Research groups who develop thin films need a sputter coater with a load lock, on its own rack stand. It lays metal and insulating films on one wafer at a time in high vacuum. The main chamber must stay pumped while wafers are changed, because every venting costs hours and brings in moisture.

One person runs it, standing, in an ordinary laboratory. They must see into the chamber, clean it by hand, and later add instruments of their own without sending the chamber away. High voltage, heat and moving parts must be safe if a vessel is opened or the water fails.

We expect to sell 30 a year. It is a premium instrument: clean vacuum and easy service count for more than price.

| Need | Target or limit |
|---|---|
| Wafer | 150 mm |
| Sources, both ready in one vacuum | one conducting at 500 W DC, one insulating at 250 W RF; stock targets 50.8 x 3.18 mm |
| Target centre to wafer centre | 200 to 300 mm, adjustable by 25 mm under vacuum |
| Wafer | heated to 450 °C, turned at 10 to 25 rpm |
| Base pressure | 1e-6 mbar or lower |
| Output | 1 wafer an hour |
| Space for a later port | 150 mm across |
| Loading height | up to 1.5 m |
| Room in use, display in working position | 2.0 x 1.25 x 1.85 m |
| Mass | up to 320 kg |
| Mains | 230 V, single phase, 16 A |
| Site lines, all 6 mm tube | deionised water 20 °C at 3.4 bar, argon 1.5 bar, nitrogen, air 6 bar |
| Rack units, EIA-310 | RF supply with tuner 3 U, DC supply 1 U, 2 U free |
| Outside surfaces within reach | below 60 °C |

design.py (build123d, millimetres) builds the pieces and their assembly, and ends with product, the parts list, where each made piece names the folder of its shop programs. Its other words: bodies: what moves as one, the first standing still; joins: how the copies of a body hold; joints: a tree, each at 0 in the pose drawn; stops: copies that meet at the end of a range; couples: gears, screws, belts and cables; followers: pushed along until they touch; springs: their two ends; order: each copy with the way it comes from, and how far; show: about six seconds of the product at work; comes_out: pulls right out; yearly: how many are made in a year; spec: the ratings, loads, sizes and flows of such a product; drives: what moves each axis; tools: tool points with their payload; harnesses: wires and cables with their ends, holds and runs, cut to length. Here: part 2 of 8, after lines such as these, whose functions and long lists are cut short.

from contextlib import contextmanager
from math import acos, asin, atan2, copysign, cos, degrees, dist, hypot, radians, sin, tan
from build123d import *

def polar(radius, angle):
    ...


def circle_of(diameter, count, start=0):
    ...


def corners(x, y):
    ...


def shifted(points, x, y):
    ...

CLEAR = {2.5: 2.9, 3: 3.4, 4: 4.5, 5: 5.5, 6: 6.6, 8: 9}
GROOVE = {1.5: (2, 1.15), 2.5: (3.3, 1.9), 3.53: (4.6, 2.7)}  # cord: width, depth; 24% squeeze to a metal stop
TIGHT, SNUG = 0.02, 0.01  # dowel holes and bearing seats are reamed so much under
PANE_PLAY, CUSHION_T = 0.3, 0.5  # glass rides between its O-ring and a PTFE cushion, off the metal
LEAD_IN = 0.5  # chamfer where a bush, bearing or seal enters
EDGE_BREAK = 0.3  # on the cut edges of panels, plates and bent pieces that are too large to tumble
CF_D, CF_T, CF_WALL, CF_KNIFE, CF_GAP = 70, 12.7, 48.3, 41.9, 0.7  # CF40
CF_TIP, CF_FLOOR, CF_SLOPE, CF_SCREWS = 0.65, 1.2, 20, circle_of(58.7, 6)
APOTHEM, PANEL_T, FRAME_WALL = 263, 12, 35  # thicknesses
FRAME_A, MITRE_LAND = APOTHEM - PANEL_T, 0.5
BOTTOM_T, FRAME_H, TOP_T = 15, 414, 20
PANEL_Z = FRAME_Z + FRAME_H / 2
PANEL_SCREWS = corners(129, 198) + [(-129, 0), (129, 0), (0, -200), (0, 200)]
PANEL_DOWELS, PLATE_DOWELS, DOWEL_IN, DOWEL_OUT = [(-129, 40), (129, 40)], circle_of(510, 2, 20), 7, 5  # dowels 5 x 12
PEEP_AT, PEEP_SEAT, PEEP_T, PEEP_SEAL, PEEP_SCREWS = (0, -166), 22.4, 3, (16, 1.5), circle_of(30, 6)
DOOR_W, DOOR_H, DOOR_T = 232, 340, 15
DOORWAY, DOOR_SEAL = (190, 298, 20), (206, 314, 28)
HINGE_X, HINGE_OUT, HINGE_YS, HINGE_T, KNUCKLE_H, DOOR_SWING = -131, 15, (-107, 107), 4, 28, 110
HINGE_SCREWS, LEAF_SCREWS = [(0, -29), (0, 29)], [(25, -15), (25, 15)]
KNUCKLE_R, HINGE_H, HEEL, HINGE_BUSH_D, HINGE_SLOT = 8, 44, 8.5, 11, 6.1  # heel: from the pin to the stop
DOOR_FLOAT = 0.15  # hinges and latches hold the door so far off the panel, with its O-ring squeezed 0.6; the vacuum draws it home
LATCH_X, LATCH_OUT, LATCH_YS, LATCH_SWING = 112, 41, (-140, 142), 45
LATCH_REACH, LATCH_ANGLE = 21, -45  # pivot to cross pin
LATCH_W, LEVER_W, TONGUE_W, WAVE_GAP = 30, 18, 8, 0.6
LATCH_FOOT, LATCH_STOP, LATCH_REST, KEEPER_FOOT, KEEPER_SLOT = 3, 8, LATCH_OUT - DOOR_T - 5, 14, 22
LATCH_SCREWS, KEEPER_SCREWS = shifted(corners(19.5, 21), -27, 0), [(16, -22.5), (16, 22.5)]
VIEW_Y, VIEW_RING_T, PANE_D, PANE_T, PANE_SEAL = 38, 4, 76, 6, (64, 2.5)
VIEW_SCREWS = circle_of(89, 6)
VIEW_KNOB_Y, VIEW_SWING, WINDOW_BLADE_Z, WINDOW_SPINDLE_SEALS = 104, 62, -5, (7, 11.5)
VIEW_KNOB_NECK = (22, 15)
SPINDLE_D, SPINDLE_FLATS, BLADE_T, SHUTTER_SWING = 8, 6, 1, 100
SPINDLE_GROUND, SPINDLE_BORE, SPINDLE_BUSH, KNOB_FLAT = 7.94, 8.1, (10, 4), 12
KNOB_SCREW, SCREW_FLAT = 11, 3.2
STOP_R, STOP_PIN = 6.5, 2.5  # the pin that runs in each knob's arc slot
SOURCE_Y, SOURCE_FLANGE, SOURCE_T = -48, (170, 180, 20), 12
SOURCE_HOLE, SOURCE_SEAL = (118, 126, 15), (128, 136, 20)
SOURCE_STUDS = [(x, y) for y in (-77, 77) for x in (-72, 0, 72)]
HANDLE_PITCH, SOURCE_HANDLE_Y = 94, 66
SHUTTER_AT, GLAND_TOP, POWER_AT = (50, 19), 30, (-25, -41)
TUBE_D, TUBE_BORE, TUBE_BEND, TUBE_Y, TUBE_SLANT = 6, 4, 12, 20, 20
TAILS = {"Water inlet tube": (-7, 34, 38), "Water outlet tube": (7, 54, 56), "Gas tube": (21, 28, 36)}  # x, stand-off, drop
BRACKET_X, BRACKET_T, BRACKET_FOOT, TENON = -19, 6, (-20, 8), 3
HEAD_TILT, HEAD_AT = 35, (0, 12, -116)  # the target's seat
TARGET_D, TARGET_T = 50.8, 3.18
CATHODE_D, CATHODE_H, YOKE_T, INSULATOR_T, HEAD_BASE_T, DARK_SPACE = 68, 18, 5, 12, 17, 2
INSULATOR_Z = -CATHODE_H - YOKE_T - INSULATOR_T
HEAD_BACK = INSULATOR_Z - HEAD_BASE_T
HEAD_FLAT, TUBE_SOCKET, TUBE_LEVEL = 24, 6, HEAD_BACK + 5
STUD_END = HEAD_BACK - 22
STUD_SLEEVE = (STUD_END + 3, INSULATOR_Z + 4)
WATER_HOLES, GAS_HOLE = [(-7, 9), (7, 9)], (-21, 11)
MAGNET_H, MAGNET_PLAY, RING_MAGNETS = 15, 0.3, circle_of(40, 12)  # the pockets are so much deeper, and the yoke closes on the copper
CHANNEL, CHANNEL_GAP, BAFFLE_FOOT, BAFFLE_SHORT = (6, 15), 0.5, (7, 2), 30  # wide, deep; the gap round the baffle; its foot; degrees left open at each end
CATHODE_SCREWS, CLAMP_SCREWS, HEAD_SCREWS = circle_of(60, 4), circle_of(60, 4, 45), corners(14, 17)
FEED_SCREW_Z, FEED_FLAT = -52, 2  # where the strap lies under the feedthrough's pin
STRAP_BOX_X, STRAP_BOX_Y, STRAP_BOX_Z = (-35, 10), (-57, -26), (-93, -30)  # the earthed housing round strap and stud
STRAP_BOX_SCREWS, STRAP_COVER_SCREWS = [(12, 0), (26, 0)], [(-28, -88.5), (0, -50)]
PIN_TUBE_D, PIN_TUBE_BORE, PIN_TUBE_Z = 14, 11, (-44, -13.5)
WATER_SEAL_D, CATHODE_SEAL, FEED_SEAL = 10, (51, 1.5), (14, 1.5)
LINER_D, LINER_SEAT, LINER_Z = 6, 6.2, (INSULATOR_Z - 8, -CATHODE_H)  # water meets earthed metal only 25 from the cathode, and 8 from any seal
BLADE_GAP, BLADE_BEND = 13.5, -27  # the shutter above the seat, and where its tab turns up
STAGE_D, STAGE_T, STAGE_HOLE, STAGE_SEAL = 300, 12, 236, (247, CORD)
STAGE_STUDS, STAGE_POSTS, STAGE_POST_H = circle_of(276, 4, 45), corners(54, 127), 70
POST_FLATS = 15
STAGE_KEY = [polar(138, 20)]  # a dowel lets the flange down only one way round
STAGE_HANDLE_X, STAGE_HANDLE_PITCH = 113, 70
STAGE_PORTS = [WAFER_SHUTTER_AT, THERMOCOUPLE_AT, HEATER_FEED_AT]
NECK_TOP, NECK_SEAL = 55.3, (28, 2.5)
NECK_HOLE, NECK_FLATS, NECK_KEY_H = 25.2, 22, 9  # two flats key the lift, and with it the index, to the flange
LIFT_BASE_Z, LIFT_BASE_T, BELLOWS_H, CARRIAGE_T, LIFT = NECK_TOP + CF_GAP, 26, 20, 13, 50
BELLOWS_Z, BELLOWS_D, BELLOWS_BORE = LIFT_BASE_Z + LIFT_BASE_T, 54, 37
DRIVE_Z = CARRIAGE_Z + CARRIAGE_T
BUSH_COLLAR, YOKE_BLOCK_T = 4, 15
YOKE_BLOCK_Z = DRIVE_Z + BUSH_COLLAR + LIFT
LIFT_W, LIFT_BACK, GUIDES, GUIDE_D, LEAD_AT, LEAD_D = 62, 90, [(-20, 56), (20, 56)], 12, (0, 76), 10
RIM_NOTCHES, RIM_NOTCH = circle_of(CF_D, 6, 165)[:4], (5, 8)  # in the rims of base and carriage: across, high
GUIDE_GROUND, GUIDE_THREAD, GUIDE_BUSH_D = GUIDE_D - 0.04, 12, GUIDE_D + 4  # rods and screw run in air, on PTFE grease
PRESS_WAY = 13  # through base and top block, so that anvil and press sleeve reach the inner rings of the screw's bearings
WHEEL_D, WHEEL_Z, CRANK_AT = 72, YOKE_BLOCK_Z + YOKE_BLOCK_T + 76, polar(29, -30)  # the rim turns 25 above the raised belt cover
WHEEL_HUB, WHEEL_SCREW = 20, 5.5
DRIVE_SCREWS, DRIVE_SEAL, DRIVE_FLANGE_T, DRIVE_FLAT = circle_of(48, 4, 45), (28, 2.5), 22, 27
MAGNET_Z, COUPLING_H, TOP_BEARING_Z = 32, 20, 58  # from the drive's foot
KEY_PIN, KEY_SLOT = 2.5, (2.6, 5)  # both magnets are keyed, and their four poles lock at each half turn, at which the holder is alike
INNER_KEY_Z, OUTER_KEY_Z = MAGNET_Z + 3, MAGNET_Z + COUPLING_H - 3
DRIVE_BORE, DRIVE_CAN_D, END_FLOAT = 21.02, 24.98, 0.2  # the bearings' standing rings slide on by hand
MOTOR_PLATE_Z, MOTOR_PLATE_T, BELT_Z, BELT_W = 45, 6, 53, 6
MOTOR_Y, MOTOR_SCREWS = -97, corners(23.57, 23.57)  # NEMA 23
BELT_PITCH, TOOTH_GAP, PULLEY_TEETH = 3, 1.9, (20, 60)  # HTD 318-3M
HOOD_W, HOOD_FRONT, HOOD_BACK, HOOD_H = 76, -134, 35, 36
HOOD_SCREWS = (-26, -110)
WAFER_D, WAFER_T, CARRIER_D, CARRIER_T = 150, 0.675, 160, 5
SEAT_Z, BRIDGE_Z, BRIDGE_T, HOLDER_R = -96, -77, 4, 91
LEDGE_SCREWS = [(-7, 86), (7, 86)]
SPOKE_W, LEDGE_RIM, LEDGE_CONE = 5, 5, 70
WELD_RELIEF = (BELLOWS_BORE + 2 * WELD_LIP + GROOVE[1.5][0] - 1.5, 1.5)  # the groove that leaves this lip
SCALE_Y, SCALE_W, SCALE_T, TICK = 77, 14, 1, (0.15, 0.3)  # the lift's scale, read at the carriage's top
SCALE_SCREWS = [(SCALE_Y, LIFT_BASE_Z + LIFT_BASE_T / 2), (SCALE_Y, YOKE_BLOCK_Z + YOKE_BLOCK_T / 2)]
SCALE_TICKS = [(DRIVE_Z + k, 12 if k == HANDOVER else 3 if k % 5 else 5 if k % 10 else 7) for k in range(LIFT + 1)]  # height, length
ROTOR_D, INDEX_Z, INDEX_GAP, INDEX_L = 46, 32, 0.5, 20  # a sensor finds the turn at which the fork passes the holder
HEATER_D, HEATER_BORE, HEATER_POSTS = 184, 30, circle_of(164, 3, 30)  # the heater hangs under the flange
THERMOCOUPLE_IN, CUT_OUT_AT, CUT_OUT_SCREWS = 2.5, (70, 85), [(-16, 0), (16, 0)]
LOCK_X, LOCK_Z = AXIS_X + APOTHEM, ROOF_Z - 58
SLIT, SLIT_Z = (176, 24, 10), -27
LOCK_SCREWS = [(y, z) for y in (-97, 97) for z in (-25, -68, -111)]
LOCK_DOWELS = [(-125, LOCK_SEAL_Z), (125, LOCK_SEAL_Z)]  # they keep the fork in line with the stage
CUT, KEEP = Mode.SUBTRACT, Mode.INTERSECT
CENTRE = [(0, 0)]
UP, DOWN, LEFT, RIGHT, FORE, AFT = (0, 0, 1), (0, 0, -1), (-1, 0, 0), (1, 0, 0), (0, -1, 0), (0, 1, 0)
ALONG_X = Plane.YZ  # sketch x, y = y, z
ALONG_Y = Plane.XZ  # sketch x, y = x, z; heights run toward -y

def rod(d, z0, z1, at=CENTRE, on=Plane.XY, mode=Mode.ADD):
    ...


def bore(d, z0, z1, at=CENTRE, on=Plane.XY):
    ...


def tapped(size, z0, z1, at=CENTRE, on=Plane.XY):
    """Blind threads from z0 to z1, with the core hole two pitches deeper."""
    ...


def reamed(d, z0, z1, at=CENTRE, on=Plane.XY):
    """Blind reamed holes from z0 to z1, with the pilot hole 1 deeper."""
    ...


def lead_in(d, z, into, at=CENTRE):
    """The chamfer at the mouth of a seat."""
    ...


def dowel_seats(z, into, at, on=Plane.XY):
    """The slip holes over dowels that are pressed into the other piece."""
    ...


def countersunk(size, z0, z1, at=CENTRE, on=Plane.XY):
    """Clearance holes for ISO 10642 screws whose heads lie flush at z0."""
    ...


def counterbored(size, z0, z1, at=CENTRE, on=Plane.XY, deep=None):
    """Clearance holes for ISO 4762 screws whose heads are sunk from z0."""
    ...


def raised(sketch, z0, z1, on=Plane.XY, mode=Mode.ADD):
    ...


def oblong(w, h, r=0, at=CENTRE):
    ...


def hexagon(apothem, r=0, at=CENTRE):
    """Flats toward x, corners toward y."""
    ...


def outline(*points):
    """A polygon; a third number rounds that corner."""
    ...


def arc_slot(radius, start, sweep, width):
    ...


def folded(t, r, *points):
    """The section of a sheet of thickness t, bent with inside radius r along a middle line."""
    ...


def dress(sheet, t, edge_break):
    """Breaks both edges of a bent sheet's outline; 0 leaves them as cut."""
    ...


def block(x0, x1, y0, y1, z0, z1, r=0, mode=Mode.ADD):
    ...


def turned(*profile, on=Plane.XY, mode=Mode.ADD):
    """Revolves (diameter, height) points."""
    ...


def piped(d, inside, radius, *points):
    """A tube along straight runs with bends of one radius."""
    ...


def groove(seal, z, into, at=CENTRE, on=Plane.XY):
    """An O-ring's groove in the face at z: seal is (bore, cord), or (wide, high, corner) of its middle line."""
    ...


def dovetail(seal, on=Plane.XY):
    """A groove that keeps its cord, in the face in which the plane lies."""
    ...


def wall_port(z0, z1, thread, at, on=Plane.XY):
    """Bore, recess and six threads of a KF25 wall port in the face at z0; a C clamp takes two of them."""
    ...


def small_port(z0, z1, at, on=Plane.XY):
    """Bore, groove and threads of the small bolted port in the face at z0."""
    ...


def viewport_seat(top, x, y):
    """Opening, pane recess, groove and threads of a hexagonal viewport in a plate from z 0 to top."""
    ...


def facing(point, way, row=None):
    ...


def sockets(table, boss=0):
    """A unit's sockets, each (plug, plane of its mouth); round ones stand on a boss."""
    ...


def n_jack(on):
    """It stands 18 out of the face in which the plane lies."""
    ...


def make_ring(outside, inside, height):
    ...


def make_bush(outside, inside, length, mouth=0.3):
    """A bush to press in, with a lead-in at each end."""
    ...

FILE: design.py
def side_panel():
    """A mitred panel whose outside is z 0."""
    outer, inner = (a * tan(radians(30)) - 0.3 for a in (APOTHEM - MITRE_LAND, FRAME_A))
    raised(outline((-outer, 0), (outer, 0), (outer, -MITRE_LAND), (inner, -PANEL_T), (-inner, -PANEL_T), (-outer, -MITRE_LAND)), 0.3 - FRAME_H / 2, FRAME_H / 2 - 0.3, ALONG_Y)
    counterbored(6, 0, -PANEL_T, PANEL_SCREWS)
    dowel_seats(-PANEL_T, 1, PANEL_DOWELS)


def make_blank_panel():
    with BuildPart() as panel:
        side_panel()
    return panel.part


SERVICE_PORTS = {"Chamber gauge": (-70, -20), "Vent valve": (70, -20), "Vacuum switch": (-70, -100), "Thickness monitor": (-70, 95), "Relief valve": (70, 95)}


def make_service_panel():
    with BuildPart() as panel:
        side_panel()
        wall_port(0, -PANEL_T, 8, list(SERVICE_PORTS.values()))
    return panel.part


def make_source_panel():
    with BuildPart() as panel:
        side_panel()
        raised(oblong(*SOURCE_HOLE, [(0, SOURCE_Y)]), 0, -PANEL_T, mode=CUT)
        dovetail(SOURCE_SEAL, Plane((0, SOURCE_Y, 0)))
        tapped(5, 0, -8, shifted(SOURCE_STUDS, 0, SOURCE_Y))
    return panel.part


def make_lock_panel():
    top = LOCK_Z - PANEL_Z
    with BuildPart() as panel:
        side_panel()
        raised(oblong(*SLIT, [(0, top + SLIT_Z)]), 0, -PANEL_T, mode=CUT)
        bore(CLEAR[6], 0, -PANEL_T, shifted(LOCK_SCREWS, 0, top))
        dowel_seats(0, -1, shifted(LOCK_DOWELS, 0, top))
    return panel.part


def make_door_panel():
    with BuildPart() as panel:
        side_panel()
        raised(oblong(*DOORWAY), 0, -PANEL_T, mode=CUT)
        dovetail(DOOR_SEAL)
        tapped(5, 0, -8, [hole for y in HINGE_YS for hole in shifted(HINGE_SCREWS, HINGE_X, y)])
        tapped(5, 0, -8, [hole for y in LATCH_YS for hole in shifted(KEEPER_SCREWS, LATCH_X, y)])
    return panel.part


def make_door():
    with BuildPart() as door:
        raised(oblong(DOOR_W, DOOR_H, 4), 0, DOOR_T)
        chamfer(door.edges().group_by(Axis.Z)[-1], 1)
        viewport_seat(DOOR_T, 0, VIEW_Y)
        spindle_way(0, DOOR_T, [(0, VIEW_KNOB_Y)])
        reamed(STOP_PIN - TIGHT, DOOR_T, DOOR_T - 3, [(STOP_R, VIEW_KNOB_Y)])
        tapped(5, DOOR_T, DOOR_T - 9.5, [hole for y in HINGE_YS for hole in shifted(LEAF_SCREWS, HINGE_X, y)])
        tapped(4, DOOR_T, DOOR_T - 9, [hole for y in LATCH_YS for hole in shifted(LATCH_SCREWS, LATCH_X, y)])
    return door.part


def make_hinge_base():
    lug, seat = HINGE_H / 2, KNUCKLE_H / 2 + 0.1
    with BuildPart() as base:
        raised(outline((-12, -lug, 6), (0, -2 * lug, 6.5), (12, -lug, 6), (12, lug, 6), (0, 2 * lug, 6.5), (-12, lug, 6)), 0, HINGE_T)
        block(-KNUCKLE_R, KNUCKLE_R, -lug, lug, HINGE_T, HINGE_OUT)
        rod(2 * KNUCKLE_R, -lug, lug, [(0, HINGE_OUT)], ALONG_Y)
        block(-12, 12, -seat, seat, HINGE_OUT - HEEL, HINGE_OUT + KNUCKLE_R, mode=CUT)
        bore(6 - TIGHT, -lug, lug, [(0, HINGE_OUT)], ALONG_Y)
        bore(CLEAR[5], 0, HINGE_T, HINGE_SCREWS)
    return base.part


def make_hinge_leaf():
    """About its pin; the heel lands on the base when the door is wide open."""
    half = KNUCKLE_H / 2 - 0.2  # the bush stands proud and carries the door
    heel = outline((0, 0), polar(KNUCKLE_R, 195), (-6.5, -HEEL), (-3, -HEEL), polar(KNUCKLE_R, 275)).rotate(Axis.Z, -DOOR_SWING)
    with BuildPart() as leaf:
        block(13, 36, -23, 23, 0, HINGE_T, 7)
        block(0, 16, -half, half, 0, KNUCKLE_R)
        rod(2 * KNUCKLE_R, -half, half, on=ALONG_Y)
        raised(heel, -half, half, ALONG_Y)
        bore(HINGE_BUSH_D, -half, half, on=ALONG_Y)
        bore(CLEAR[5], 0, HINGE_T, LEAF_SCREWS)
    return leaf.part


def make_hinge_bush():
    """Its slot stands square to the door, which so floats on the pin and lies flat on its O-ring."""
    with BuildSketch() as slot:
        with Locations((0, DOOR_FLOAT / 2)):
            SlotCenterToCenter(DOOR_FLOAT, HINGE_SLOT, rotation=90)
    with BuildPart() as bush:
        rod(HINGE_BUSH_D + 0.03, 0, KNUCKLE_H)
        chamfer(bush.edges().filter_by(GeomType.CIRCLE), LEAD_IN)
        raised(slot.sketch, 0, KNUCKLE_H, mode=CUT)
    return bush.part


CATCH = polar(LATCH_REACH, LATCH_ANGLE)


def make_latch_base():
    """Under the pivot, on the door's face."""
    high, cheek, gap = LATCH_OUT - DOOR_T, LATCH_W / 2, LEVER_W / 2 + 0.1
    with BuildPart() as base:
        block(-53, 2, -27, 27, 0, LATCH_FOOT, 5)
        raised(outline((-30, LATCH_FOOT), (2, LATCH_FOOT), (2, high - 8, 6.5), (5.5, high - 4), (5.5, high + 6, 5), (-30, high + 6, 5)), -cheek, cheek, ALONG_Y)
        block(-31, 6, -gap, gap, LATCH_REST, high + 6, mode=CUT)  # the shut lever lies on this step
        block(-22, 12, -gap, gap, LATCH_STOP, high + 6, 4.5, CUT)
        block(-4.5, 12, -gap, gap, 0, LATCH_STOP, 2, CUT)  # the open lever's tongue meets the back of this notch
        bore(5 - TIGHT, -cheek, cheek, [(0, high)], ALONG_Y)
        bore(CLEAR[4], 0, LATCH_FOOT, LATCH_SCREWS)
    return base.part


def make_latch_lever():
    """About its pivot. The step on one side takes the wave washer whose friction keeps the lever where it is put."""
    half = LEVER_W / 2
    grip = outline((5, -5, 4), (5, 5, 4), (-108, 5, 3), (-123, -3), (-121, -7), (-106, -1, 5), (-45, -1, 10), (-34, -5))
    tip = shifted([polar(4.5, LATCH_ANGLE + side) for side in (-90, 90)], *polar(LATCH_REACH + 4.5, LATCH_ANGLE))
    tongue = outline((-12, -5), (-1.3, -5, 4.5), (*tip[0], 4), (*tip[1], 4), (4, 2), (-12, 2))
    with BuildPart() as lever:
        raised(grip, -half, half, ALONG_Y)
        raised(tongue, -TONGUE_W / 2, TONGUE_W / 2, ALONG_Y)
        block(-6, 6, -half, WAVE_GAP - 0.1 - half, -6, 6, mode=CUT)
        bore(5.1, -half, half, on=ALONG_Y)
        bore(5 - TIGHT, -half, half, [CATCH], ALONG_Y)
    return lever.part


def on_hook(out, along):
    """So far outside the latched cross pin's middle, and so far along its way."""
    (x, z), (u, v) = polar(LATCH_REACH + out, LATCH_ANGLE), polar(along, LATCH_ANGLE + 90)
    return x + u, LATCH_OUT + DOOR_FLOAT + z + v


def make_latch_keeper():
    """Under the lever's pivot, on the panel. The ramp catches the pin of a door that stands 2.5 open; behind the nose the pin lies past centre."""
    hook = outline((7, 0), (29, 0), (29, KEEPER_FOOT), (25, 34, 3), (7, 34), (7, 26.2), (*on_hook(-2.5, -4.2), 5),
                   (*on_hook(-2.5, 4), 3.5), (*on_hook(5.5, 4), 3.5), (10, KEEPER_FOOT, 3.5), (7, KEEPER_FOOT))  # open at both sides
    with BuildPart() as keeper:
        block(7, 29, -28.5, 28.5, 0, KEEPER_FOOT, 3)
        raised(hook, -LATCH_W / 2, LATCH_W / 2, ALONG_Y)
        block(0, KEEPER_SLOT, -TONGUE_W / 2 - 0.5, TONGUE_W / 2 + 0.5, KEEPER_FOOT, 34, 3.5, CUT)
        bore(CLEAR[5], 0, KEEPER_FOOT, KEEPER_SCREWS)
    return keeper.part


def lugged_ring(apothem, opening, screws, size, t):
    with BuildSketch() as sketch:
        add(hexagon(apothem, apothem / 8))
        for x, y in screws:
            SlotCenterPoint((0.9 * x, 0.9 * y), (x, y), 3.2 * size if size > 3 else 7)
        add(hexagon(opening, opening / 8), mode=CUT)
    raised(sketch.sketch, 0, t)
    bore(CLEAR[size], 0, t, screws)


def make_window_ring():
    with BuildPart() as ring:
        lugged_ring(38.5, 30, VIEW_SCREWS, 5, VIEW_RING_T)
    return ring.part


def make_pane_cushion():
    return make_ring(PANE_D, PANE_D - 7, CUSHION_T)


def make_peep_ring():
    with BuildPart() as ring:
        lugged_ring(13, 8, PEEP_SCREWS, 3, 2)
    return ring.part


# ================================================================ shutters
def spindle(inner, seat, outer, seals):
    """A shutter's ground shaft along z: blade flats at inner, a DIN 6799 groove under seat, O-ring grooves, and a flat for the knob's screw."""
    rod(SPINDLE_GROUND, inner - BLADE_T + 0.1, outer)
    for root, z0, z1 in [(6, seat - 0.85, seat - 0.1), *[(5.7, z - 1, z + 1) for z in seals]]:
        turned((root, z0), (9, z0), (9, z1), (root, z1), mode=CUT)
    for side in (-1, 1):
        block(-5, 5, side * SPINDLE_FLATS / 2, side * 5, inner - BLADE_T, inner, mode=CUT)
    block(-5, 5, -SCREW_FLAT, -5, outer - KNOB_FLAT, outer, mode=CUT)
    tapped(4, inner - BLADE_T, inner + 6)


def spindle_way(z0, z1, at=CENTRE):
    """The reamed bore in which a spindle's O-rings run, with the seat of its bush on the vacuum side."""
    bore(SPINDLE_BORE, z0, z1, at)
    bore(SPINDLE_BUSH[0], z0, z0 + SPINDLE_BUSH[1], at)


def make_spindle_bush():
    return make_bush(SPINDLE_BUSH[0] + 0.05, SPINDLE_D + 0.02, SPINDLE_BUSH[1], 0.4)


def knob_bore(swing, reach):
    """A knob's seat on the spindle, with the arc slot that limits it to a turn of swing about +z."""
    reamed(SPINDLE_D, 0, 18)
    bore(4, 0, reach, [(0, KNOB_SCREW)], ALONG_Y)
    spare = degrees(0.25 / STOP_R) * (1 if swing > 0 else -1)
    raised(arc_slot(STOP_R, -spare, 2 * spare - swing, STOP_PIN + 0.5), 0, 3.5, mode=CUT)


def keyed_hole(z0, z1, on=Plane.XY):
    with BuildSketch() as hole:
        Circle(SPINDLE_D / 2 + 0.05)
        Rectangle(10, SPINDLE_FLATS + 0.1, mode=KEEP)
    raised(hole.sketch, z0, z1, on, CUT)


def blade_arm(reach):
    """From the spindle toward -y."""
    block(-9, 9, 9, -reach, -BLADE_T, 0, 8)
    keyed_hole(-BLADE_T, 0)


def make_window_spindle():
    with BuildPart() as shaft:
        spindle(WINDOW_BLADE_Z, 0, DOOR_T + 17, WINDOW_SPINDLE_SEALS)
    return shaft.part


def make_window_knob():
    d, neck = VIEW_KNOB_NECK
    with BuildPart() as knob:
        rod(d, 0, neck)
        raised(hexagon(18, 2), neck, 25)
        chamfer(knob.edges().group_by(Axis.Z)[-1], 1.2)
        knob_bore(VIEW_SWING, d / 2)
    return knob.part


def make_window_blade():
    with BuildPart() as blade:
        rod(66, -BLADE_T, 0, [(0, VIEW_Y - VIEW_KNOB_Y)])
        blade_arm(VIEW_KNOB_Y - VIEW_Y)
    return blade.part


# ================================================================ magnetron sources
HEAD = Plane(HEAD_AT, x_dir=(-1, 0, 0), z_dir=(0, *polar(1, -HEAD_TILT)))  # z toward the wafer, y toward the flange
SHIELD_BORE = CATHODE_D + 2 * DARK_SPACE
SHIELD_FOOT = INSULATOR_Z - 6
HEAD_FLAT_TOP = SHIELD_FOOT + 0.5
CLAMP_TOP = TARGET_T + 1.8


def from_head(y, z):
    """A point of the head's middle plane, as (y, z) on the flange."""
    return tuple(HEAD.from_local_coords((0, y, z)))[1:]


BLADE_TAB_Z = from_head(BLADE_BEND, BLADE_GAP)[1] + BLADE_T / 2
TAIL_WAY = Vector(*polar(1, TUBE_SLANT - 90), 0)


def make_source_flange():
    with BuildPart() as flange:
        raised(oblong(*SOURCE_FLANGE), 0, SOURCE_T)
        chamfer(flange.edges().group_by(Axis.Z)[-1], 1.5)
        bore(CLEAR[5], 0, SOURCE_T, SOURCE_STUDS)
        bore(TUBE_D + 0.1, 0, SOURCE_T, [(x, TUBE_Y) for x, _, _ in TAILS.values()])
        bore(12.1, 0, SOURCE_T, [SHUTTER_AT, POWER_AT])
        block(BRACKET_X - BRACKET_T / 2 - 0.05, BRACKET_X + BRACKET_T / 2 + 0.05, BRACKET_FOOT[0] - 2.5, BRACKET_FOOT[1] + 2.5, 0, TENON, 2.5, CUT)
        groove(FEED_SEAL, SOURCE_T, -1, [POWER_AT])
        tapped(5, SOURCE_T, SOURCE_T - 7.5, [(side * HANDLE_PITCH / 2, SOURCE_HANDLE_Y) for side in (-1, 1)])
    return flange.part


def make_head_bracket():
    (top_y, top_z), (low_y, low_z) = from_head(HEAD_FLAT, SHIELD_FOOT - 0.5), from_head(HEAD_FLAT, HEAD_BACK)
    with BuildPart() as bracket:
        section = outline((low_y, low_z), (top_y, top_z), (*from_head(HEAD_FLAT + 26, SHIELD_FOOT - 0.5), 10), (BRACKET_FOOT[1], TENON), (BRACKET_FOOT[0], TENON))
        raised(section, -BRACKET_T / 2, BRACKET_T / 2, ALONG_X)
    return bracket.part


def head_tube_run():
    y, z = from_head(HEAD_FLAT - TUBE_SOCKET, TUBE_LEVEL)
    return (0, y, z), (0, TUBE_Y, z + (TUBE_Y - y) / tan(radians(HEAD_TILT))), (0, TUBE_Y, SOURCE_T / 2)


def tail_tube_run(name):
    _, out, drop = TAILS[name]
    return (0, 0, SOURCE_T / 2), (0, 0, out), (0, -drop, out)


def make_head_tube():
    with BuildPart() as tube:
        piped(TUBE_D, TUBE_BORE, TUBE_BEND, *head_tube_run())
    return tube.part


def make_tail_tube(name):
    with BuildPart() as tube:
        piped(TUBE_D, TUBE_BORE, TUBE_BEND, *tail_tube_run(name))
    return tube.part


def make_head_base():
    with BuildPart() as base:
        turned((9.2, HEAD_BACK), (SHIELD_BORE + 3, HEAD_BACK), (SHIELD_BORE + 3, SHIELD_FOOT), (SHIELD_BORE - 0.1, SHIELD_FOOT),
               (SHIELD_BORE - 0.1, INSULATOR_Z), (9.2, INSULATOR_Z))
        block(-40, 40, HEAD_FLAT, 40, HEAD_BACK, HEAD_FLAT_TOP, mode=CUT)
        for x, y in WATER_HOLES + [GAS_HOLE]:
            bore(TUBE_D + 0.1, -HEAD_FLAT, TUBE_SOCKET - HEAD_FLAT, [(x, TUBE_LEVEL)], ALONG_Y)
            bore(TUBE_BORE + 0.2, -HEAD_FLAT, 2.5 - y, [(x, TUBE_LEVEL)], ALONG_Y)
            bore(TUBE_BORE, INSULATOR_Z, TUBE_LEVEL, [(x, y)])
        bore(LINER_SEAT, INSULATOR_Z, LINER_Z[0] - 0.2, WATER_HOLES)
        block(-42, GAS_HOLE[0] + 2.5, GAS_HOLE[1] - 2.5, GAS_HOLE[1] + 2.5, INSULATOR_Z - 2, INSULATOR_Z, 2, CUT)  # argon into the shield
        bore(CLEAR[3], HEAD_BACK, INSULATOR_Z, HEAD_SCREWS)
        tapped(3, HEAD_BACK, HEAD_BACK + 7, STRAP_BOX_SCREWS)
        for side in (-1, 1):
            tapped(3, side * SHIELD_BORE / 2, side * (SHIELD_BORE / 2 - 6), [(0, SHIELD_FOOT + 3)], ALONG_X)
    return base.part


def make_insulator():
    top = INSULATOR_Z + INSULATOR_T
    with BuildPart() as insulator:
        turned((6.2, STUD_SLEEVE[1]), (9, STUD_SLEEVE[1]), (9, INSULATOR_Z), (CATHODE_D, INSULATOR_Z), (CATHODE_D, top), (10.2, top), (10.2, top - 6.5), (6.2, top - 6.5))
        bore(LINER_D, INSULATOR_Z, top, WATER_HOLES)
        bore(WATER_SEAL_D, top, top - GROOVE[1.5][1], WATER_HOLES)
        bore(WATER_SEAL_D, INSULATOR_Z, INSULATOR_Z + GROOVE[1.5][1], WATER_HOLES)
        counterbored(3, INSULATOR_Z, top, CATHODE_SCREWS, deep=7)
        tapped(3, INSULATOR_Z, INSULATOR_Z + 9, HEAD_SCREWS)
    return insulator.part


def make_water_liner():
    return make_bush(LINER_D + 0.04, TUBE_BORE, LINER_Z[1] - LINER_Z[0])


def make_stud_sleeve():
    return make_bush(9.05, 6.2, STUD_SLEEVE[1] - STUD_SLEEVE[0])


def make_magnet_yoke():
    """Closes the magnetic circuit and the water channel."""
    back = -CATHODE_H - YOKE_T
    with BuildPart() as yoke:
        turned((0, back - 6), (10, back - 6), (10, back), (CATHODE_D, back), (CATHODE_D, -CATHODE_H), (0, -CATHODE_H))
        bore(LINER_SEAT, back, -CATHODE_H, WATER_HOLES)
        bore(CLEAR[3], back, -CATHODE_H, CATHODE_SCREWS)
        tapped(4, back - 6, back + 0.5)
    return yoke.part


def water_channel(width, short=0):
    """The long way round the centre magnet from one water hole to the other, less so many degrees at each end."""
    x, y = WATER_HOLES[0]
    start = degrees(atan2(y, x)) + short
    return arc_slot(hypot(x, y), start, 540 - 2 * start, width)


def make_water_baffle():
    """It fills the cathode's channel but for a thin gap along floor and walls, where the water runs fast. The yoke keeps its foot in the rebate."""
    with BuildPart() as baffle:
        raised(water_channel(BAFFLE_FOOT[0] - 0.1, BAFFLE_SHORT), 0, BAFFLE_FOOT[1])
        raised(water_channel(CHANNEL[0] - 2 * CHANNEL_GAP, BAFFLE_SHORT), 0, CHANNEL[1] - CHANNEL_GAP)
    return baffle.part


def make_cathode():
    floor = MAGNET_H + MAGNET_PLAY - CATHODE_H
    with BuildPart() as cathode:
        turned((0, -CATHODE_H), (CATHODE_D, -CATHODE_H), (CATHODE_D, 1), (TARGET_D + 0.4, 1), (TARGET_D + 0.4, 0), (0, 0))  # seat for a 2 inch target
        bore(12.1, -CATHODE_H, floor)
        bore(8.1, -CATHODE_H, floor, RING_MAGNETS)
        raised(water_channel(CHANNEL[0]), -CATHODE_H, CHANNEL[1] - CATHODE_H, mode=CUT)
        raised(water_channel(BAFFLE_FOOT[0], BAFFLE_SHORT), -CATHODE_H, BAFFLE_FOOT[1] + 0.2 - CATHODE_H, mode=CUT)
        groove(CATHODE_SEAL, -CATHODE_H, 1)
        tapped(3, -CATHODE_H, 7 - CATHODE_H, CATHODE_SCREWS)
        tapped(3, 1, -6, CLAMP_SCREWS)
    return cathode.part


def make_target_clamp():
    with BuildPart() as clamp:
        turned((TARGET_D + 0.4, 1.2), (CATHODE_D, 1.2), (CATHODE_D, CLAMP_TOP), (49, CLAMP_TOP), (47, CLAMP_TOP - 1), (47, TARGET_T), (TARGET_D + 0.4, TARGET_T))
        countersunk(3, CLAMP_TOP, 0, CLAMP_SCREWS)
    return clamp.part


def make_earth_shield():
    """Also the gas hood: argon rises inside it to the target's rim."""
    lip = CLAMP_TOP + DARK_SPACE
    with BuildPart() as shield:
        turned((SHIELD_BORE, SHIELD_FOOT), (SHIELD_BORE + 3, SHIELD_FOOT), (SHIELD_BORE + 3, lip + 1.5, 1), (52, lip + 1.5), (52, lip), (SHIELD_BORE, lip))
        bore(CLEAR[3], -40, 40, [(0, SHIELD_FOOT + 3)], ALONG_X)
    return shield.part


def make_power_stud():
    seat = -CATHODE_H - YOKE_T - 6
    with BuildPart() as stud:
        turned((0, STUD_END), (6, STUD_END), (6, seat), (3, seat), (3, seat + 1.2), (4, seat + 1.2), (4, seat + 5), (3, seat + 5.5), (0, seat + 5.5))
        tapped(3, STUD_END, STUD_END + 6)
    return stud.part

def make_power_strap():
    """From the feedthrough's pin to the stud, 1 thick."""
    level = POWER_AT[1] - FEED_FLAT - 0.5
    y, z = from_head(-5, STUD_END - 0.5)
    with BuildPart() as strap:
        raised(folded(1, 1, (y, z), (level, z + (level - y) / tan(radians(HEAD_TILT))), (level, FEED_SCREW_Z + 5)), POWER_AT[0] - 5, 5, ALONG_X)
        raised(oblong(30, 40, 2, [(-POWER_AT[0] - 20, 25)]), STUD_END + 5, STUD_END - 20, HEAD, CUT)
        bore(CLEAR[3], STUD_END, STUD_END - 1, on=HEAD)
        bore(CLEAR[3], -level - 1, -level + 1, [(POWER_AT[0], FEED_SCREW_Z)], ALONG_Y)
    return strap.part


def make_strap_housing():
    """With its cover and the pin's tube it earths all round the live link, so that no plasma strikes behind the head."""
    (x0, x1), (y0, y1), (z0, z1) = STRAP_BOX_X, STRAP_BOX_Y, STRAP_BOX_Z
    left, right, back, front = x0 + 2.5, x1 - 2.5, z0 + 9, PIN_TUBE_Z[0]
    room = outline((left, front, 3.5), (left, back, 3.5), (right, back, 3.5), (right, -61, 3.5), (left + 15, -61, 2), (left + 15, front, 3.5))
    with BuildPart() as housing:
        raised(oblong(x1 - x0, z1 - z0, 2, [((x0 + x1) / 2, (z0 + z1) / 2)]), -y0, -y1, ALONG_Y)
        split(bisect_by=HEAD.offset(HEAD_BACK), keep=Keep.BOTTOM)
        raised(room, -y0, -POWER_AT[1] - PIN_TUBE_D / 2 - 0.5, ALONG_Y, CUT)
        tapped(3, -y0, -y0 - 6, STRAP_COVER_SCREWS, ALONG_Y)
        bore(PIN_TUBE_D, z1, front - 3, [POWER_AT])
        bore(9.2, HEAD_BACK, STUD_END + 6, on=HEAD)
        counterbored(3, HEAD_BACK - 12, HEAD_BACK, STRAP_BOX_SCREWS, HEAD, deep=9.5)
    return housing.part


def make_strap_cover():
    with BuildPart() as cover:
        block(*STRAP_BOX_X, *STRAP_BOX_Z, 0, 1, 2)
        bore(CLEAR[3], 0, 1, STRAP_COVER_SCREWS)
        bore(1.5, 0, 1, [(x, -68) for x in (-18, -12, -6)])  # pump-out holes, finer than the dark space
    return cover.part


def make_pin_tube():
    return make_bush(PIN_TUBE_D + 0.04, PIN_TUBE_BORE, PIN_TUBE_Z[1] - PIN_TUBE_Z[0])


SOURCE_JACK = Plane.XY.offset(77)


def make_power_feedthrough():
    with BuildPart() as feed:
        turned((0, FEED_SCREW_Z - 5), (7, FEED_SCREW_Z - 5), (7, -13), (12, -13), (12, SOURCE_T), (20, SOURCE_T), (20, 27, 2), (10, 27), (10, 49), (0, 49))
        raised(oblong(27, 27, 5), 49, 75)
        raised(oblong(25, 25, 3), 75, 77)
        rod(5, 77, 79.5, corners(9.1, 9.1))
        n_jack(SOURCE_JACK)
        block(-4, 4, -4, -FEED_FLAT, FEED_SCREW_Z - 5, FEED_SCREW_Z + 6, mode=CUT)
        bore(3, -4, 4, [(0, FEED_SCREW_Z)], ALONG_Y)
    return feed.part


def make_source_gland():
    with BuildPart() as gland:
        turned((0, 0), (12, 0), (12, SOURCE_T), (19, SOURCE_T), (19, SOURCE_T + 3), (13, SOURCE_T + 3), (13, GLAND_TOP - 5.5),
               (18, GLAND_TOP - 5.5), (18, GLAND_TOP), (0, GLAND_TOP))
        spindle_way(0, GLAND_TOP)
        reamed(STOP_PIN - TIGHT, GLAND_TOP, GLAND_TOP - 3, [(STOP_R, 0)])
    return gland.part


SOURCE_SPINDLE_SEALS = (17, 23)


def make_source_spindle():
    with BuildPart() as shaft:
        spindle(BLADE_TAB_Z, 0, GLAND_TOP + 17, SOURCE_SPINDLE_SEALS)
    return shaft.part


def make_source_knob():
    with BuildPart() as knob:
        turned((0, 0), (24, 0), (26, 1), (26, 53), (24, 54), (0, 54))
        knob_bore(-SHUTTER_SWING, 13)
        bore(3, 54, 51, [(0, -7), (0, 7)])
    return knob.part


def make_source_blade():
    x, y = SHUTTER_AT
    bend_y, bend_z = from_head(BLADE_BEND, BLADE_GAP)
    far = BLADE_BEND - 15
    with BuildPart() as blade:
        rod(76, BLADE_GAP - BLADE_T / 2, BLADE_GAP + BLADE_T / 2, on=HEAD)
        raised(outline((7 - x, far), (-20, far, 10), (0, -30), (-30, -10), (10 - x, BLADE_BEND - 4), (7 - x, BLADE_BEND - 4)),
               BLADE_GAP - BLADE_T / 2, BLADE_GAP + BLADE_T / 2, HEAD)
        raised(folded(BLADE_T, 1, from_head(far, BLADE_GAP), (bend_y, bend_z), (y + 7, bend_z)), x - 7, x + 7, ALONG_X)
        keyed_hole(BLADE_TAB_Z - BLADE_T, BLADE_TAB_Z, Plane((x, y, 0)))
    return blade.part


def make_quick_coupling():
    """z 0 is the tube's end, which it grips from 8 before."""
    with BuildPart() as coupling:
        raised(hexagon(6), -8, 3)
        raised(hexagon(6), 7, 13)
        turned((0, 0), (9, 0), (9, 13), (11, 13), (11, 16), (9, 16), (9, 29), (11, 29), (11, 33), (6, 33), (6, 37), (5.2, 37), (5.2, 39), (6, 39), (6, 46), (5, 48), (0, 48))
        bore(TUBE_D, -8, 0)
        bore(TUBE_BORE, 0, 48)
    return coupling.part


def make_gas_union():
    with BuildPart() as union:
        rod(9, 0, 20)
        for z0, z1 in ((-8, 3), (6, 11), (14, 24)):
            raised(hexagon(6), z0, z1)
        bore(TUBE_D, -8, 0)
        bore(TUBE_BORE, 0, 16)
        bore(TUBE_D, 16, 24)
    return union.part


# ================================================================ stage
def make_stage_flange():
    with BuildSketch() as key:
        Circle(NECK_HOLE / 2)
        Rectangle(NECK_FLATS + 0.1, NECK_HOLE + 1, mode=KEEP)
        fillet(key.vertices(), 2.5)
    with BuildPart() as flange:
        rod(STAGE_D, 0, STAGE_T)
        bore(360, 0, STAGE_T, [(0, -316)])  # scallop for the small viewport
        raised(key.sketch, 0, STAGE_T, mode=CUT)
        bore(NECK_HOLE + 0.2, NECK_KEY_H, STAGE_T)
        groove(NECK_SEAL, STAGE_T, -1)
        bore(CLEAR[5], 0, STAGE_T, STAGE_STUDS)
        dowel_seats(0, 1, STAGE_KEY)
        small_port(STAGE_T, 0, STAGE_PORTS)
        tapped(5, STAGE_T, STAGE_T - 8.3, STAGE_POSTS + corners(STAGE_HANDLE_X, STAGE_HANDLE_PITCH / 2))
        tapped(3, STAGE_T, STAGE_T - 6, shifted(CUT_OUT_SCREWS, *CUT_OUT_AT))
        tapped(3, 0, 8.5, HEATER_POSTS)
    return flange.part


def make_stage_post():
    with BuildPart() as post:
        turned((0, -7), (3.8, -7), (5, -6.4), (5, -1.5), (3.8, -1.5), (3.8, 0), (10, 0), (10, STAGE_POST_H - 1), (8, STAGE_POST_H), (0, STAGE_POST_H))
        for side in (-1, 1):
            block(side * 4, side * 6, -6, 6, STAGE_POST_H - POST_FLATS, STAGE_POST_H, mode=CUT)
    return post.part


def make_stage_handle():
    grip = (50, 46)
    with BuildPart() as handle:
        raised(outline((-8, 0), (21, 0), (21, 6), (55.5, 42), (46, 51.5), (8, 8, 5), (-8, 8)), -57, 57, ALONG_Y)
        raised(oblong(92, 26, 7, [(0, 28)]), -10, 70, ALONG_X, CUT)
        turned((0, -58), (14, -58, 3), (14, 58, 3), (0, 58), on=Plane((grip[0], 0, grip[1]), x_dir=(1, 0, 0), z_dir=(0, -1, 0)))
        countersunk(5, 8, 0, [(0, -STAGE_HANDLE_PITCH / 2), (0, STAGE_HANDLE_PITCH / 2)])
    return handle.part


def knife_edge(z, into):
    """The CF40 recess in the face at z."""
    root = CF_TIP + (CF_WALL - CF_KNIFE) / 2 * tan(radians(CF_SLOPE))
    turned((0, z), (CF_WALL, z), (CF_WALL, z + into * root), (CF_KNIFE, z + into * CF_TIP), (CF_KNIFE - 0.3, z + into * CF_FLOOR), (0, z + into * CF_FLOOR), mode=CUT)


def make_stage_neck():
    under = NECK_TOP - CF_T
    with BuildPart() as neck:
        turned((17, -10), (23, -10), (25, -9), (25, STAGE_T), (36, STAGE_T), (36, STAGE_T + 11), (30, STAGE_T + 11), (30, under), (CF_D, under), (CF_D, NECK_TOP), (17, NECK_TOP))
        for side in (-1, 1):
            block(side * NECK_FLATS / 2, side * NECK_HOLE, -8, 8, -10, NECK_KEY_H + 1, mode=CUT)
        knife_edge(NECK_TOP, -1)
        bore(6.7, under, NECK_TOP, CF_SCREWS)
    return neck.part


def lift_plate(t):
    with BuildSketch() as plan:
        Circle(CF_D / 2)
        add(oblong(LIFT_W, LIFT_BACK, 2, [(0, LIFT_BACK / 2)]))
        fillet(plan.vertices().filter_by_position(Axis.Y, 5, CF_D / 2), 10)
    raised(plan.sketch, 0, t)
    bore(RIM_NOTCH[0], t, t - RIM_NOTCH[1], RIM_NOTCHES)


def scale_thread(z):
    tapped(3, LIFT_W / 2, LIFT_W / 2 - 6, [(SCALE_Y, z)], ALONG_X)


def make_lift_base():
    with BuildPart() as base:
        lift_plate(LIFT_BASE_T)
        bore(BELLOWS_BORE, 0, LIFT_BASE_T)
        groove(WELD_RELIEF, LIFT_BASE_T, -1)
        knife_edge(0, 1)
        tapped(6, 0, 13.5, CF_SCREWS)
        bore(GUIDE_D, LIFT_BASE_T, LIFT_BASE_T - 10, GUIDES)
        counterbored(5, 0, LIFT_BASE_T, GUIDES)
        bore(16 - SNUG, LIFT_BASE_T, LIFT_BASE_T - 5, [LEAD_AT])
        lead_in(16 - SNUG, LIFT_BASE_T, -1, [LEAD_AT])
        bore(PRESS_WAY, 0, LIFT_BASE_T, [LEAD_AT])
        scale_thread(LIFT_BASE_T / 2)
    return base.part


def make_lift_carriage():
    with BuildPart() as carriage:
        lift_plate(CARRIAGE_T)
        bore(18, 0, CARRIAGE_T)
        bore(BELLOWS_BORE, 0, 4)
        groove(WELD_RELIEF, 0, 1)
        groove(DRIVE_SEAL, CARRIAGE_T, -1)
        tapped(4, CARRIAGE_T, CARRIAGE_T - 8.5, DRIVE_SCREWS)
        bore(GUIDE_BUSH_D, 0, CARRIAGE_T, GUIDES)
        bore(16, 0, CARRIAGE_T, [LEAD_AT])
    return carriage.part


def make_lift_top():
    with BuildPart() as top:
        block(-LIFT_W / 2, LIFT_W / 2, 44, LIFT_BACK, 0, YOKE_BLOCK_T, 2)
        bore(GUIDE_D, 0, 4, GUIDES)
        counterbored(5, YOKE_BLOCK_T, 0, GUIDES)
        bore(16 - SNUG, 0, 5, [LEAD_AT])
        lead_in(16 - SNUG, 0, 1, [LEAD_AT])
        bore(PRESS_WAY, 0, YOKE_BLOCK_T, [LEAD_AT])
        scale_thread(YOKE_BLOCK_T / 2)
    return top.part


def make_lift_scale():
    """Millimetres of lift; the longest tick marks the handover."""
    (_, low), (_, high), edge = *SCALE_SCREWS, SCALE_Y - SCALE_W / 2
    with BuildSketch() as ticks:
        for height, length in SCALE_TICKS:
            with Locations((edge + length / 2, height)):
                Rectangle(length, TICK[0])
    with BuildPart() as scale:
        block(edge, edge + SCALE_W, low - 6, high + 6, 0, SCALE_T, 2)
        bore(CLEAR[3], 0, SCALE_T, SCALE_SCREWS)
        raised(ticks.sketch, SCALE_T, SCALE_T - TICK[1], mode=CUT)
    return scale.part


def make_guide_rod():
    low, high = BELLOWS_Z - 10, YOKE_BLOCK_Z + 4
    with BuildPart() as guide:
        rod(GUIDE_GROUND, low, high)
        tapped(5, low, low + GUIDE_THREAD)
        tapped(5, high, high - GUIDE_THREAD)
    return guide.part


def make_guide_bush():
    """Its two ends are the lift's stops."""
    tail, seat, collar = (GUIDE_BUSH_D + more for more in (-0.2, 0.03, 3))
    with BuildPart() as bush:
        turned((GUIDE_D, -BELLOWS_H), (tail, -BELLOWS_H), (tail, 0), (seat, LEAD_IN), (seat, CARRIAGE_T), (collar, CARRIAGE_T),
               (collar, CARRIAGE_T + BUSH_COLLAR), (GUIDE_D, CARRIAGE_T + BUSH_COLLAR))
    return bush.part


def make_lift_nut():
    with BuildPart() as nut:
        turned((LEAD_D, -5), (21, -5), (21, 0), (16.03, 0), (16.03, CARRIAGE_T - LEAD_IN), (16 - LEAD_IN, CARRIAGE_T), (LEAD_D, CARRIAGE_T))
    return nut.part


def make_lift_screw():
    """Above its upper bearing's seat it is a little thinner, so that the bearing slides down to the seat."""
    with BuildPart() as screw:
        turned((0, BELLOWS_Z - 5), (7.4, BELLOWS_Z - 5), (8, BELLOWS_Z - 4.5), (8, BELLOWS_Z), (LEAD_D, BELLOWS_Z), (LEAD_D, YOKE_BLOCK_Z),
               (8, YOKE_BLOCK_Z), (8, YOKE_BLOCK_Z + 6), (7.98, YOKE_BLOCK_Z + 6), (7.98, WHEEL_Z + 23.5), (7, WHEEL_Z + 24), (0, WHEEL_Z + 24))
        block(-5, 5, -SCREW_FLAT, -5, WHEEL_Z + 1, WHEEL_Z + 10, mode=CUT)
    return screw.part


def make_hand_wheel():
    with BuildPart() as wheel:
        turned((8.05, 0), (WHEEL_HUB, 0), (WHEEL_HUB, 11), (WHEEL_D, 11, 1), (WHEEL_D, 20, 1), (8.05, 20))
        bore(4, 0, WHEEL_HUB / 2, [(0, WHEEL_SCREW)], ALONG_Y)
        bore(5, 11, 20, [CRANK_AT])
    return wheel.part


def make_crank_grip():
    with BuildPart() as grip:
        turned((0, -8), (5, -8), (5, 0), (12, 0), (12, 25, 1), (0, 25))
    return grip.part


def make_drive_housing():
    """A closed can: vacuum and the inner magnet inside, the driven rotor outside."""
    clip, seat = MAGNET_Z + COUPLING_H + 9, TOP_BEARING_Z + 5 + END_FLOAT
    with BuildPart() as housing:
        turned((DRIVE_BORE, LEAD_IN), (21 + LEAD_IN, 0), (58, 0), (58, DRIVE_FLANGE_T), (28, DRIVE_FLANGE_T), (28, DRIVE_FLANGE_T + 1),
               (DRIVE_CAN_D, DRIVE_FLANGE_T + 1), (DRIVE_CAN_D, clip), (23.9, clip), (23.9, clip + 1.3), (DRIVE_CAN_D, clip + 1.3),
               (DRIVE_CAN_D, TOP_BEARING_Z + 12.5), (23.5, TOP_BEARING_Z + 14), (0, TOP_BEARING_Z + 14), (0, TOP_BEARING_Z + 11), (18, TOP_BEARING_Z + 11),
               (18, seat), (DRIVE_BORE, seat))
        block(-15, 15, -DRIVE_FLAT, -30, 0, DRIVE_FLANGE_T, mode=CUT)
        tapped(4, DRIVE_FLAT, DRIVE_FLAT - 9.5, [(-6, 12), (6, 12)], ALONG_Y)
        counterbored(4, DRIVE_FLANGE_T, 0, DRIVE_SCREWS, deep=9)
    return housing.part


def make_circlip():
    with BuildPart() as clip:
        turned((23.9, 0), (28.6, 0), (28.6, 1.2), (23.9, 1.2))
        block(-1.5, 1.5, 0, 15, 0, 1.2, mode=CUT)
    return clip.part


def make_drive_rotor():
    foot, top = DRIVE_FLANGE_T + 1, MAGNET_Z + COUPLING_H + 9
    with BuildPart() as rotor:
        turned((37 - SNUG, foot + LEAD_IN), (37 + LEAD_IN, foot), (ROTOR_D, foot), (ROTOR_D, BELT_Z - 1), (44.05, BELT_Z - 1), (44.05, top + 1),
               (43.4, top + 2), (34, top + 2), (34, top), (37 - SNUG, top))
        bore(6, ROTOR_D / 2, ROTOR_D / 2 - 2, [(0, INDEX_Z)], ALONG_Y)  # the index mark
        bore(KEY_PIN - TIGHT, 0, ROTOR_D / 2, [(0, OUTER_KEY_Z)], ALONG_Y)
    return rotor.part


def make_coupling_magnet(outside, inside, face):
    """Its key slot crosses the end at that height."""
    width, depth = KEY_SLOT
    with BuildPart() as magnet:
        add(make_ring(outside, inside, COUPLING_H))
        raised(oblong(width, outside + 1), face - depth, face + depth, mode=CUT)
    return magnet.part


def make_stage_shaft():
    top = DRIVE_Z + TOP_BEARING_Z + 4.8
    with BuildPart() as shaft:
        turned((0, BRIDGE_Z + 0.2), (14, BRIDGE_Z + 0.2), (14, DRIVE_Z), (12, DRIVE_Z), (12, top), (0, top))
        for side in (-1, 1):
            block(side * 4, side * 8, -8, 8, BRIDGE_Z, BRIDGE_Z + BRIDGE_T, mode=CUT)
        tapped(5, BRIDGE_Z, BRIDGE_Z + 10)
        tapped(5, top, top - 10)
        bore(KEY_PIN - TIGHT, -7, 7, [(0, DRIVE_Z + INNER_KEY_Z)], ALONG_Y)
    return shaft.part


def make_motor_bracket():
    with BuildPart() as bracket:
        block(-12, 12, -DRIVE_FLAT, -DRIVE_FLAT - 8, 2, MOTOR_PLATE_Z)
        bore(CLEAR[4], DRIVE_FLAT, DRIVE_FLAT + 8, [(-6, 12), (6, 12)], ALONG_Y)
        bore(5.2, DRIVE_FLAT, DRIVE_FLAT + 8, [(0, INDEX_Z)], ALONG_Y)
        tapped(4, MOTOR_PLATE_Z, MOTOR_PLATE_Z - 8, [(-6, -DRIVE_FLAT - 4), (6, -DRIVE_FLAT - 4)])
    return bracket.part


def make_motor_plate():
    """The motor slides in its slots to tension the belt."""
    half = HOOD_W / 2 - 1
    with BuildSketch() as slots:
        for width, at in ((38.2, CENTRE), (CLEAR[4], MOTOR_SCREWS)):
            with Locations(*shifted(at, 0, MOTOR_Y)):
                SlotCenterToCenter(3, width, rotation=90)
    with BuildPart() as plate:
        block(-half, half, HOOD_FRONT + 1.2, HOOD_BACK - 1.2, 0, MOTOR_PLATE_T, 2)
        bore(48, 0, MOTOR_PLATE_T)
        raised(slots.sketch, 0, MOTOR_PLATE_T, mode=CUT)
        countersunk(4, MOTOR_PLATE_T, 0, [(-6, -DRIVE_FLAT - 4), (6, -DRIVE_FLAT - 4)])
        for side in (-1, 1):
            tapped(3, side * half, side * (half - 6), [(y, 3.5) for y in HOOD_SCREWS], ALONG_X)
    return plate.part


def make_belt_cover(edge_break=EDGE_BREAK):
    """1 mm sheet with four flanges and open corners."""
    x, top = HOOD_W / 2 - 0.5, HOOD_H - 0.5
    with BuildPart() as sides:
        raised(folded(1, 1, (-x, 0), (-x, top), (x, top), (x, 0)), -HOOD_FRONT - 2, 2 - HOOD_BACK, ALONG_Y)
        dress(sides, 1, edge_break)
    with BuildPart() as cover:
        raised(folded(1, 1, (HOOD_FRONT + 0.5, 0), (HOOD_FRONT + 0.5, top), (HOOD_BACK - 0.5, top), (HOOD_BACK - 0.5, 0)), 2 - HOOD_W / 2, HOOD_W / 2 - 2, ALONG_X)
        dress(cover, 1, edge_break)
        add(sides.part)
        bore(CLEAR[3], -HOOD_W / 2, HOOD_W / 2, [(y, 3.5) for y in HOOD_SCREWS], ALONG_X)
    return cover.part


MOTOR_PORTS = {"coils": ("JST XH 4", facing((0, 34, -35.5), AFT, RIGHT))}


def make_motor_case():
    with BuildPart() as case:
        raised(oblong(56.4, 56.4), -41, 0)
        chamfer(case.edges().filter_by(Axis.Z), 1.5)
        rod(38.1, 0, 1.6)
        rod(3, -46, -41, corners(25, 25)[:2])
        rod(7, -47.5, -46, corners(25, 25)[:2])
        block(-8, 8, 28, 34, -40, -31)
        sockets(MOTOR_PORTS)
        bore(4, 0, -8, MOTOR_SCREWS)
        bore(6.4, 1.6, -30)
    return case.part


def make_motor_shaft():
    with BuildPart() as shaft:
        rod(6.35, -30, 21)
        block(-4, 4, -2.7, -4, 6, 21, mode=CUT)
    return shaft.part


def pulley_d(teeth):
    """Over the teeth of an HTD 3M pulley."""
    return teeth * BELT_PITCH / radians(180) - 0.76


def tooth_gaps(teeth):
    return circle_of(pulley_d(teeth) - 0.6, teeth)


def toothed(teeth, z0, z1):
    rod(pulley_d(teeth), z0, z1)
    bore(TOOTH_GAP, z0, z1, tooth_gaps(teeth))


def make_motor_pulley():
    with BuildPart() as pulley:
        toothed(PULLEY_TEETH[0], -0.5, BELT_W + 0.5)
        rod(23, -1.5, -0.5)
        rod(23, BELT_W + 0.5, BELT_W + 1.5)
        rod(15, BELT_W + 1.5, BELT_W + 8)
        bore(6.35, -1.5, BELT_W + 8)
        bore(3, 0, 8, [(0, BELT_W + 4.5)], ALONG_Y)
    return pulley.part


def make_stage_pulley():
    with BuildPart() as pulley:
        toothed(PULLEY_TEETH[1], -1, BELT_W + 1)
        bore(44, -1, BELT_W + 1)
    return pulley.part


def make_belt():
    small, large = (pulley_d(teeth) / 2 for teeth in PULLEY_TEETH)
    leave = degrees(acos((large - small) / -MOTOR_Y))
    with BuildPart() as belt:
        for back, mode in ((1.2, Mode.ADD), (0, CUT)):
            big = [polar(large + back, angle) for angle in (leave - 90, 90, 270 - leave)]
            little = shifted([polar(small + back, angle) for angle in (270 - leave, 270, leave - 90)], 0, MOTOR_Y)
            with BuildSketch():
                with BuildLine():
                    ThreePointArc(*big)
                    Line(big[2], little[0])
                    ThreePointArc(*little)
                    Line(little[2], big[0])
                make_face()
            extrude(amount=BELT_W, dir=(0, 0, 1), mode=mode)
    return belt.part


def make_holder_bridge():
    """Two slim spokes, which cast no shadow on the wafer."""
    with BuildSketch() as plan:
        Circle(HOLDER_R)
        Rectangle(26, 2 * HOLDER_R + 2, mode=KEEP)
        Rectangle(26, CARRIER_D, mode=CUT)
        Rectangle(SPOKE_W, CARRIER_D)
        Circle(10)
        fillet(plan.vertices().filter_by(lambda corner: abs(abs(corner.X) - SPOKE_W / 2) < 0.01), 5)
    with BuildSketch() as key:
        Circle(7.05)
        Rectangle(8.1, 16, mode=KEEP)
    with BuildPart() as bridge:
        raised(plan.sketch, 0, BRIDGE_T)
        raised(key.sketch, 0, BRIDGE_T, mode=CUT)
        countersunk(3, BRIDGE_T, 0, [(x, side * y) for x, y in LEDGE_SCREWS for side in (-1, 1)])
    return bridge.part


def make_holder_ledge():
    """z 0 is the carrier's seat; the cone above it centres the carrier as the stage rises."""
    top, seat = BRIDGE_Z - SEAT_Z, CARRIER_D + 0.4
    mouth = seat + 2 * (LEDGE_RIM - 1.5) / tan(radians(LEDGE_CONE))
    with BuildPart() as ledge:
        turned((WAFER_D, -4), (2 * HOLDER_R, -4), (2 * HOLDER_R, top), (CARRIER_D + 5.4, top), (CARRIER_D + 5.4, LEDGE_RIM), (mouth, LEDGE_RIM),
               (seat, 1.5), (seat, 0), (WAFER_D, 0))
        raised(outline((-45, -4), (45, -4), (45, LEDGE_RIM), (13, LEDGE_RIM), (13, top), (-13, top), (-13, LEDGE_RIM), (-45, LEDGE_RIM)), 0, -HOLDER_R - 1, ALONG_Y, KEEP)
        tapped(3, top, top - 7, LEDGE_SCREWS)
    return ledge.part
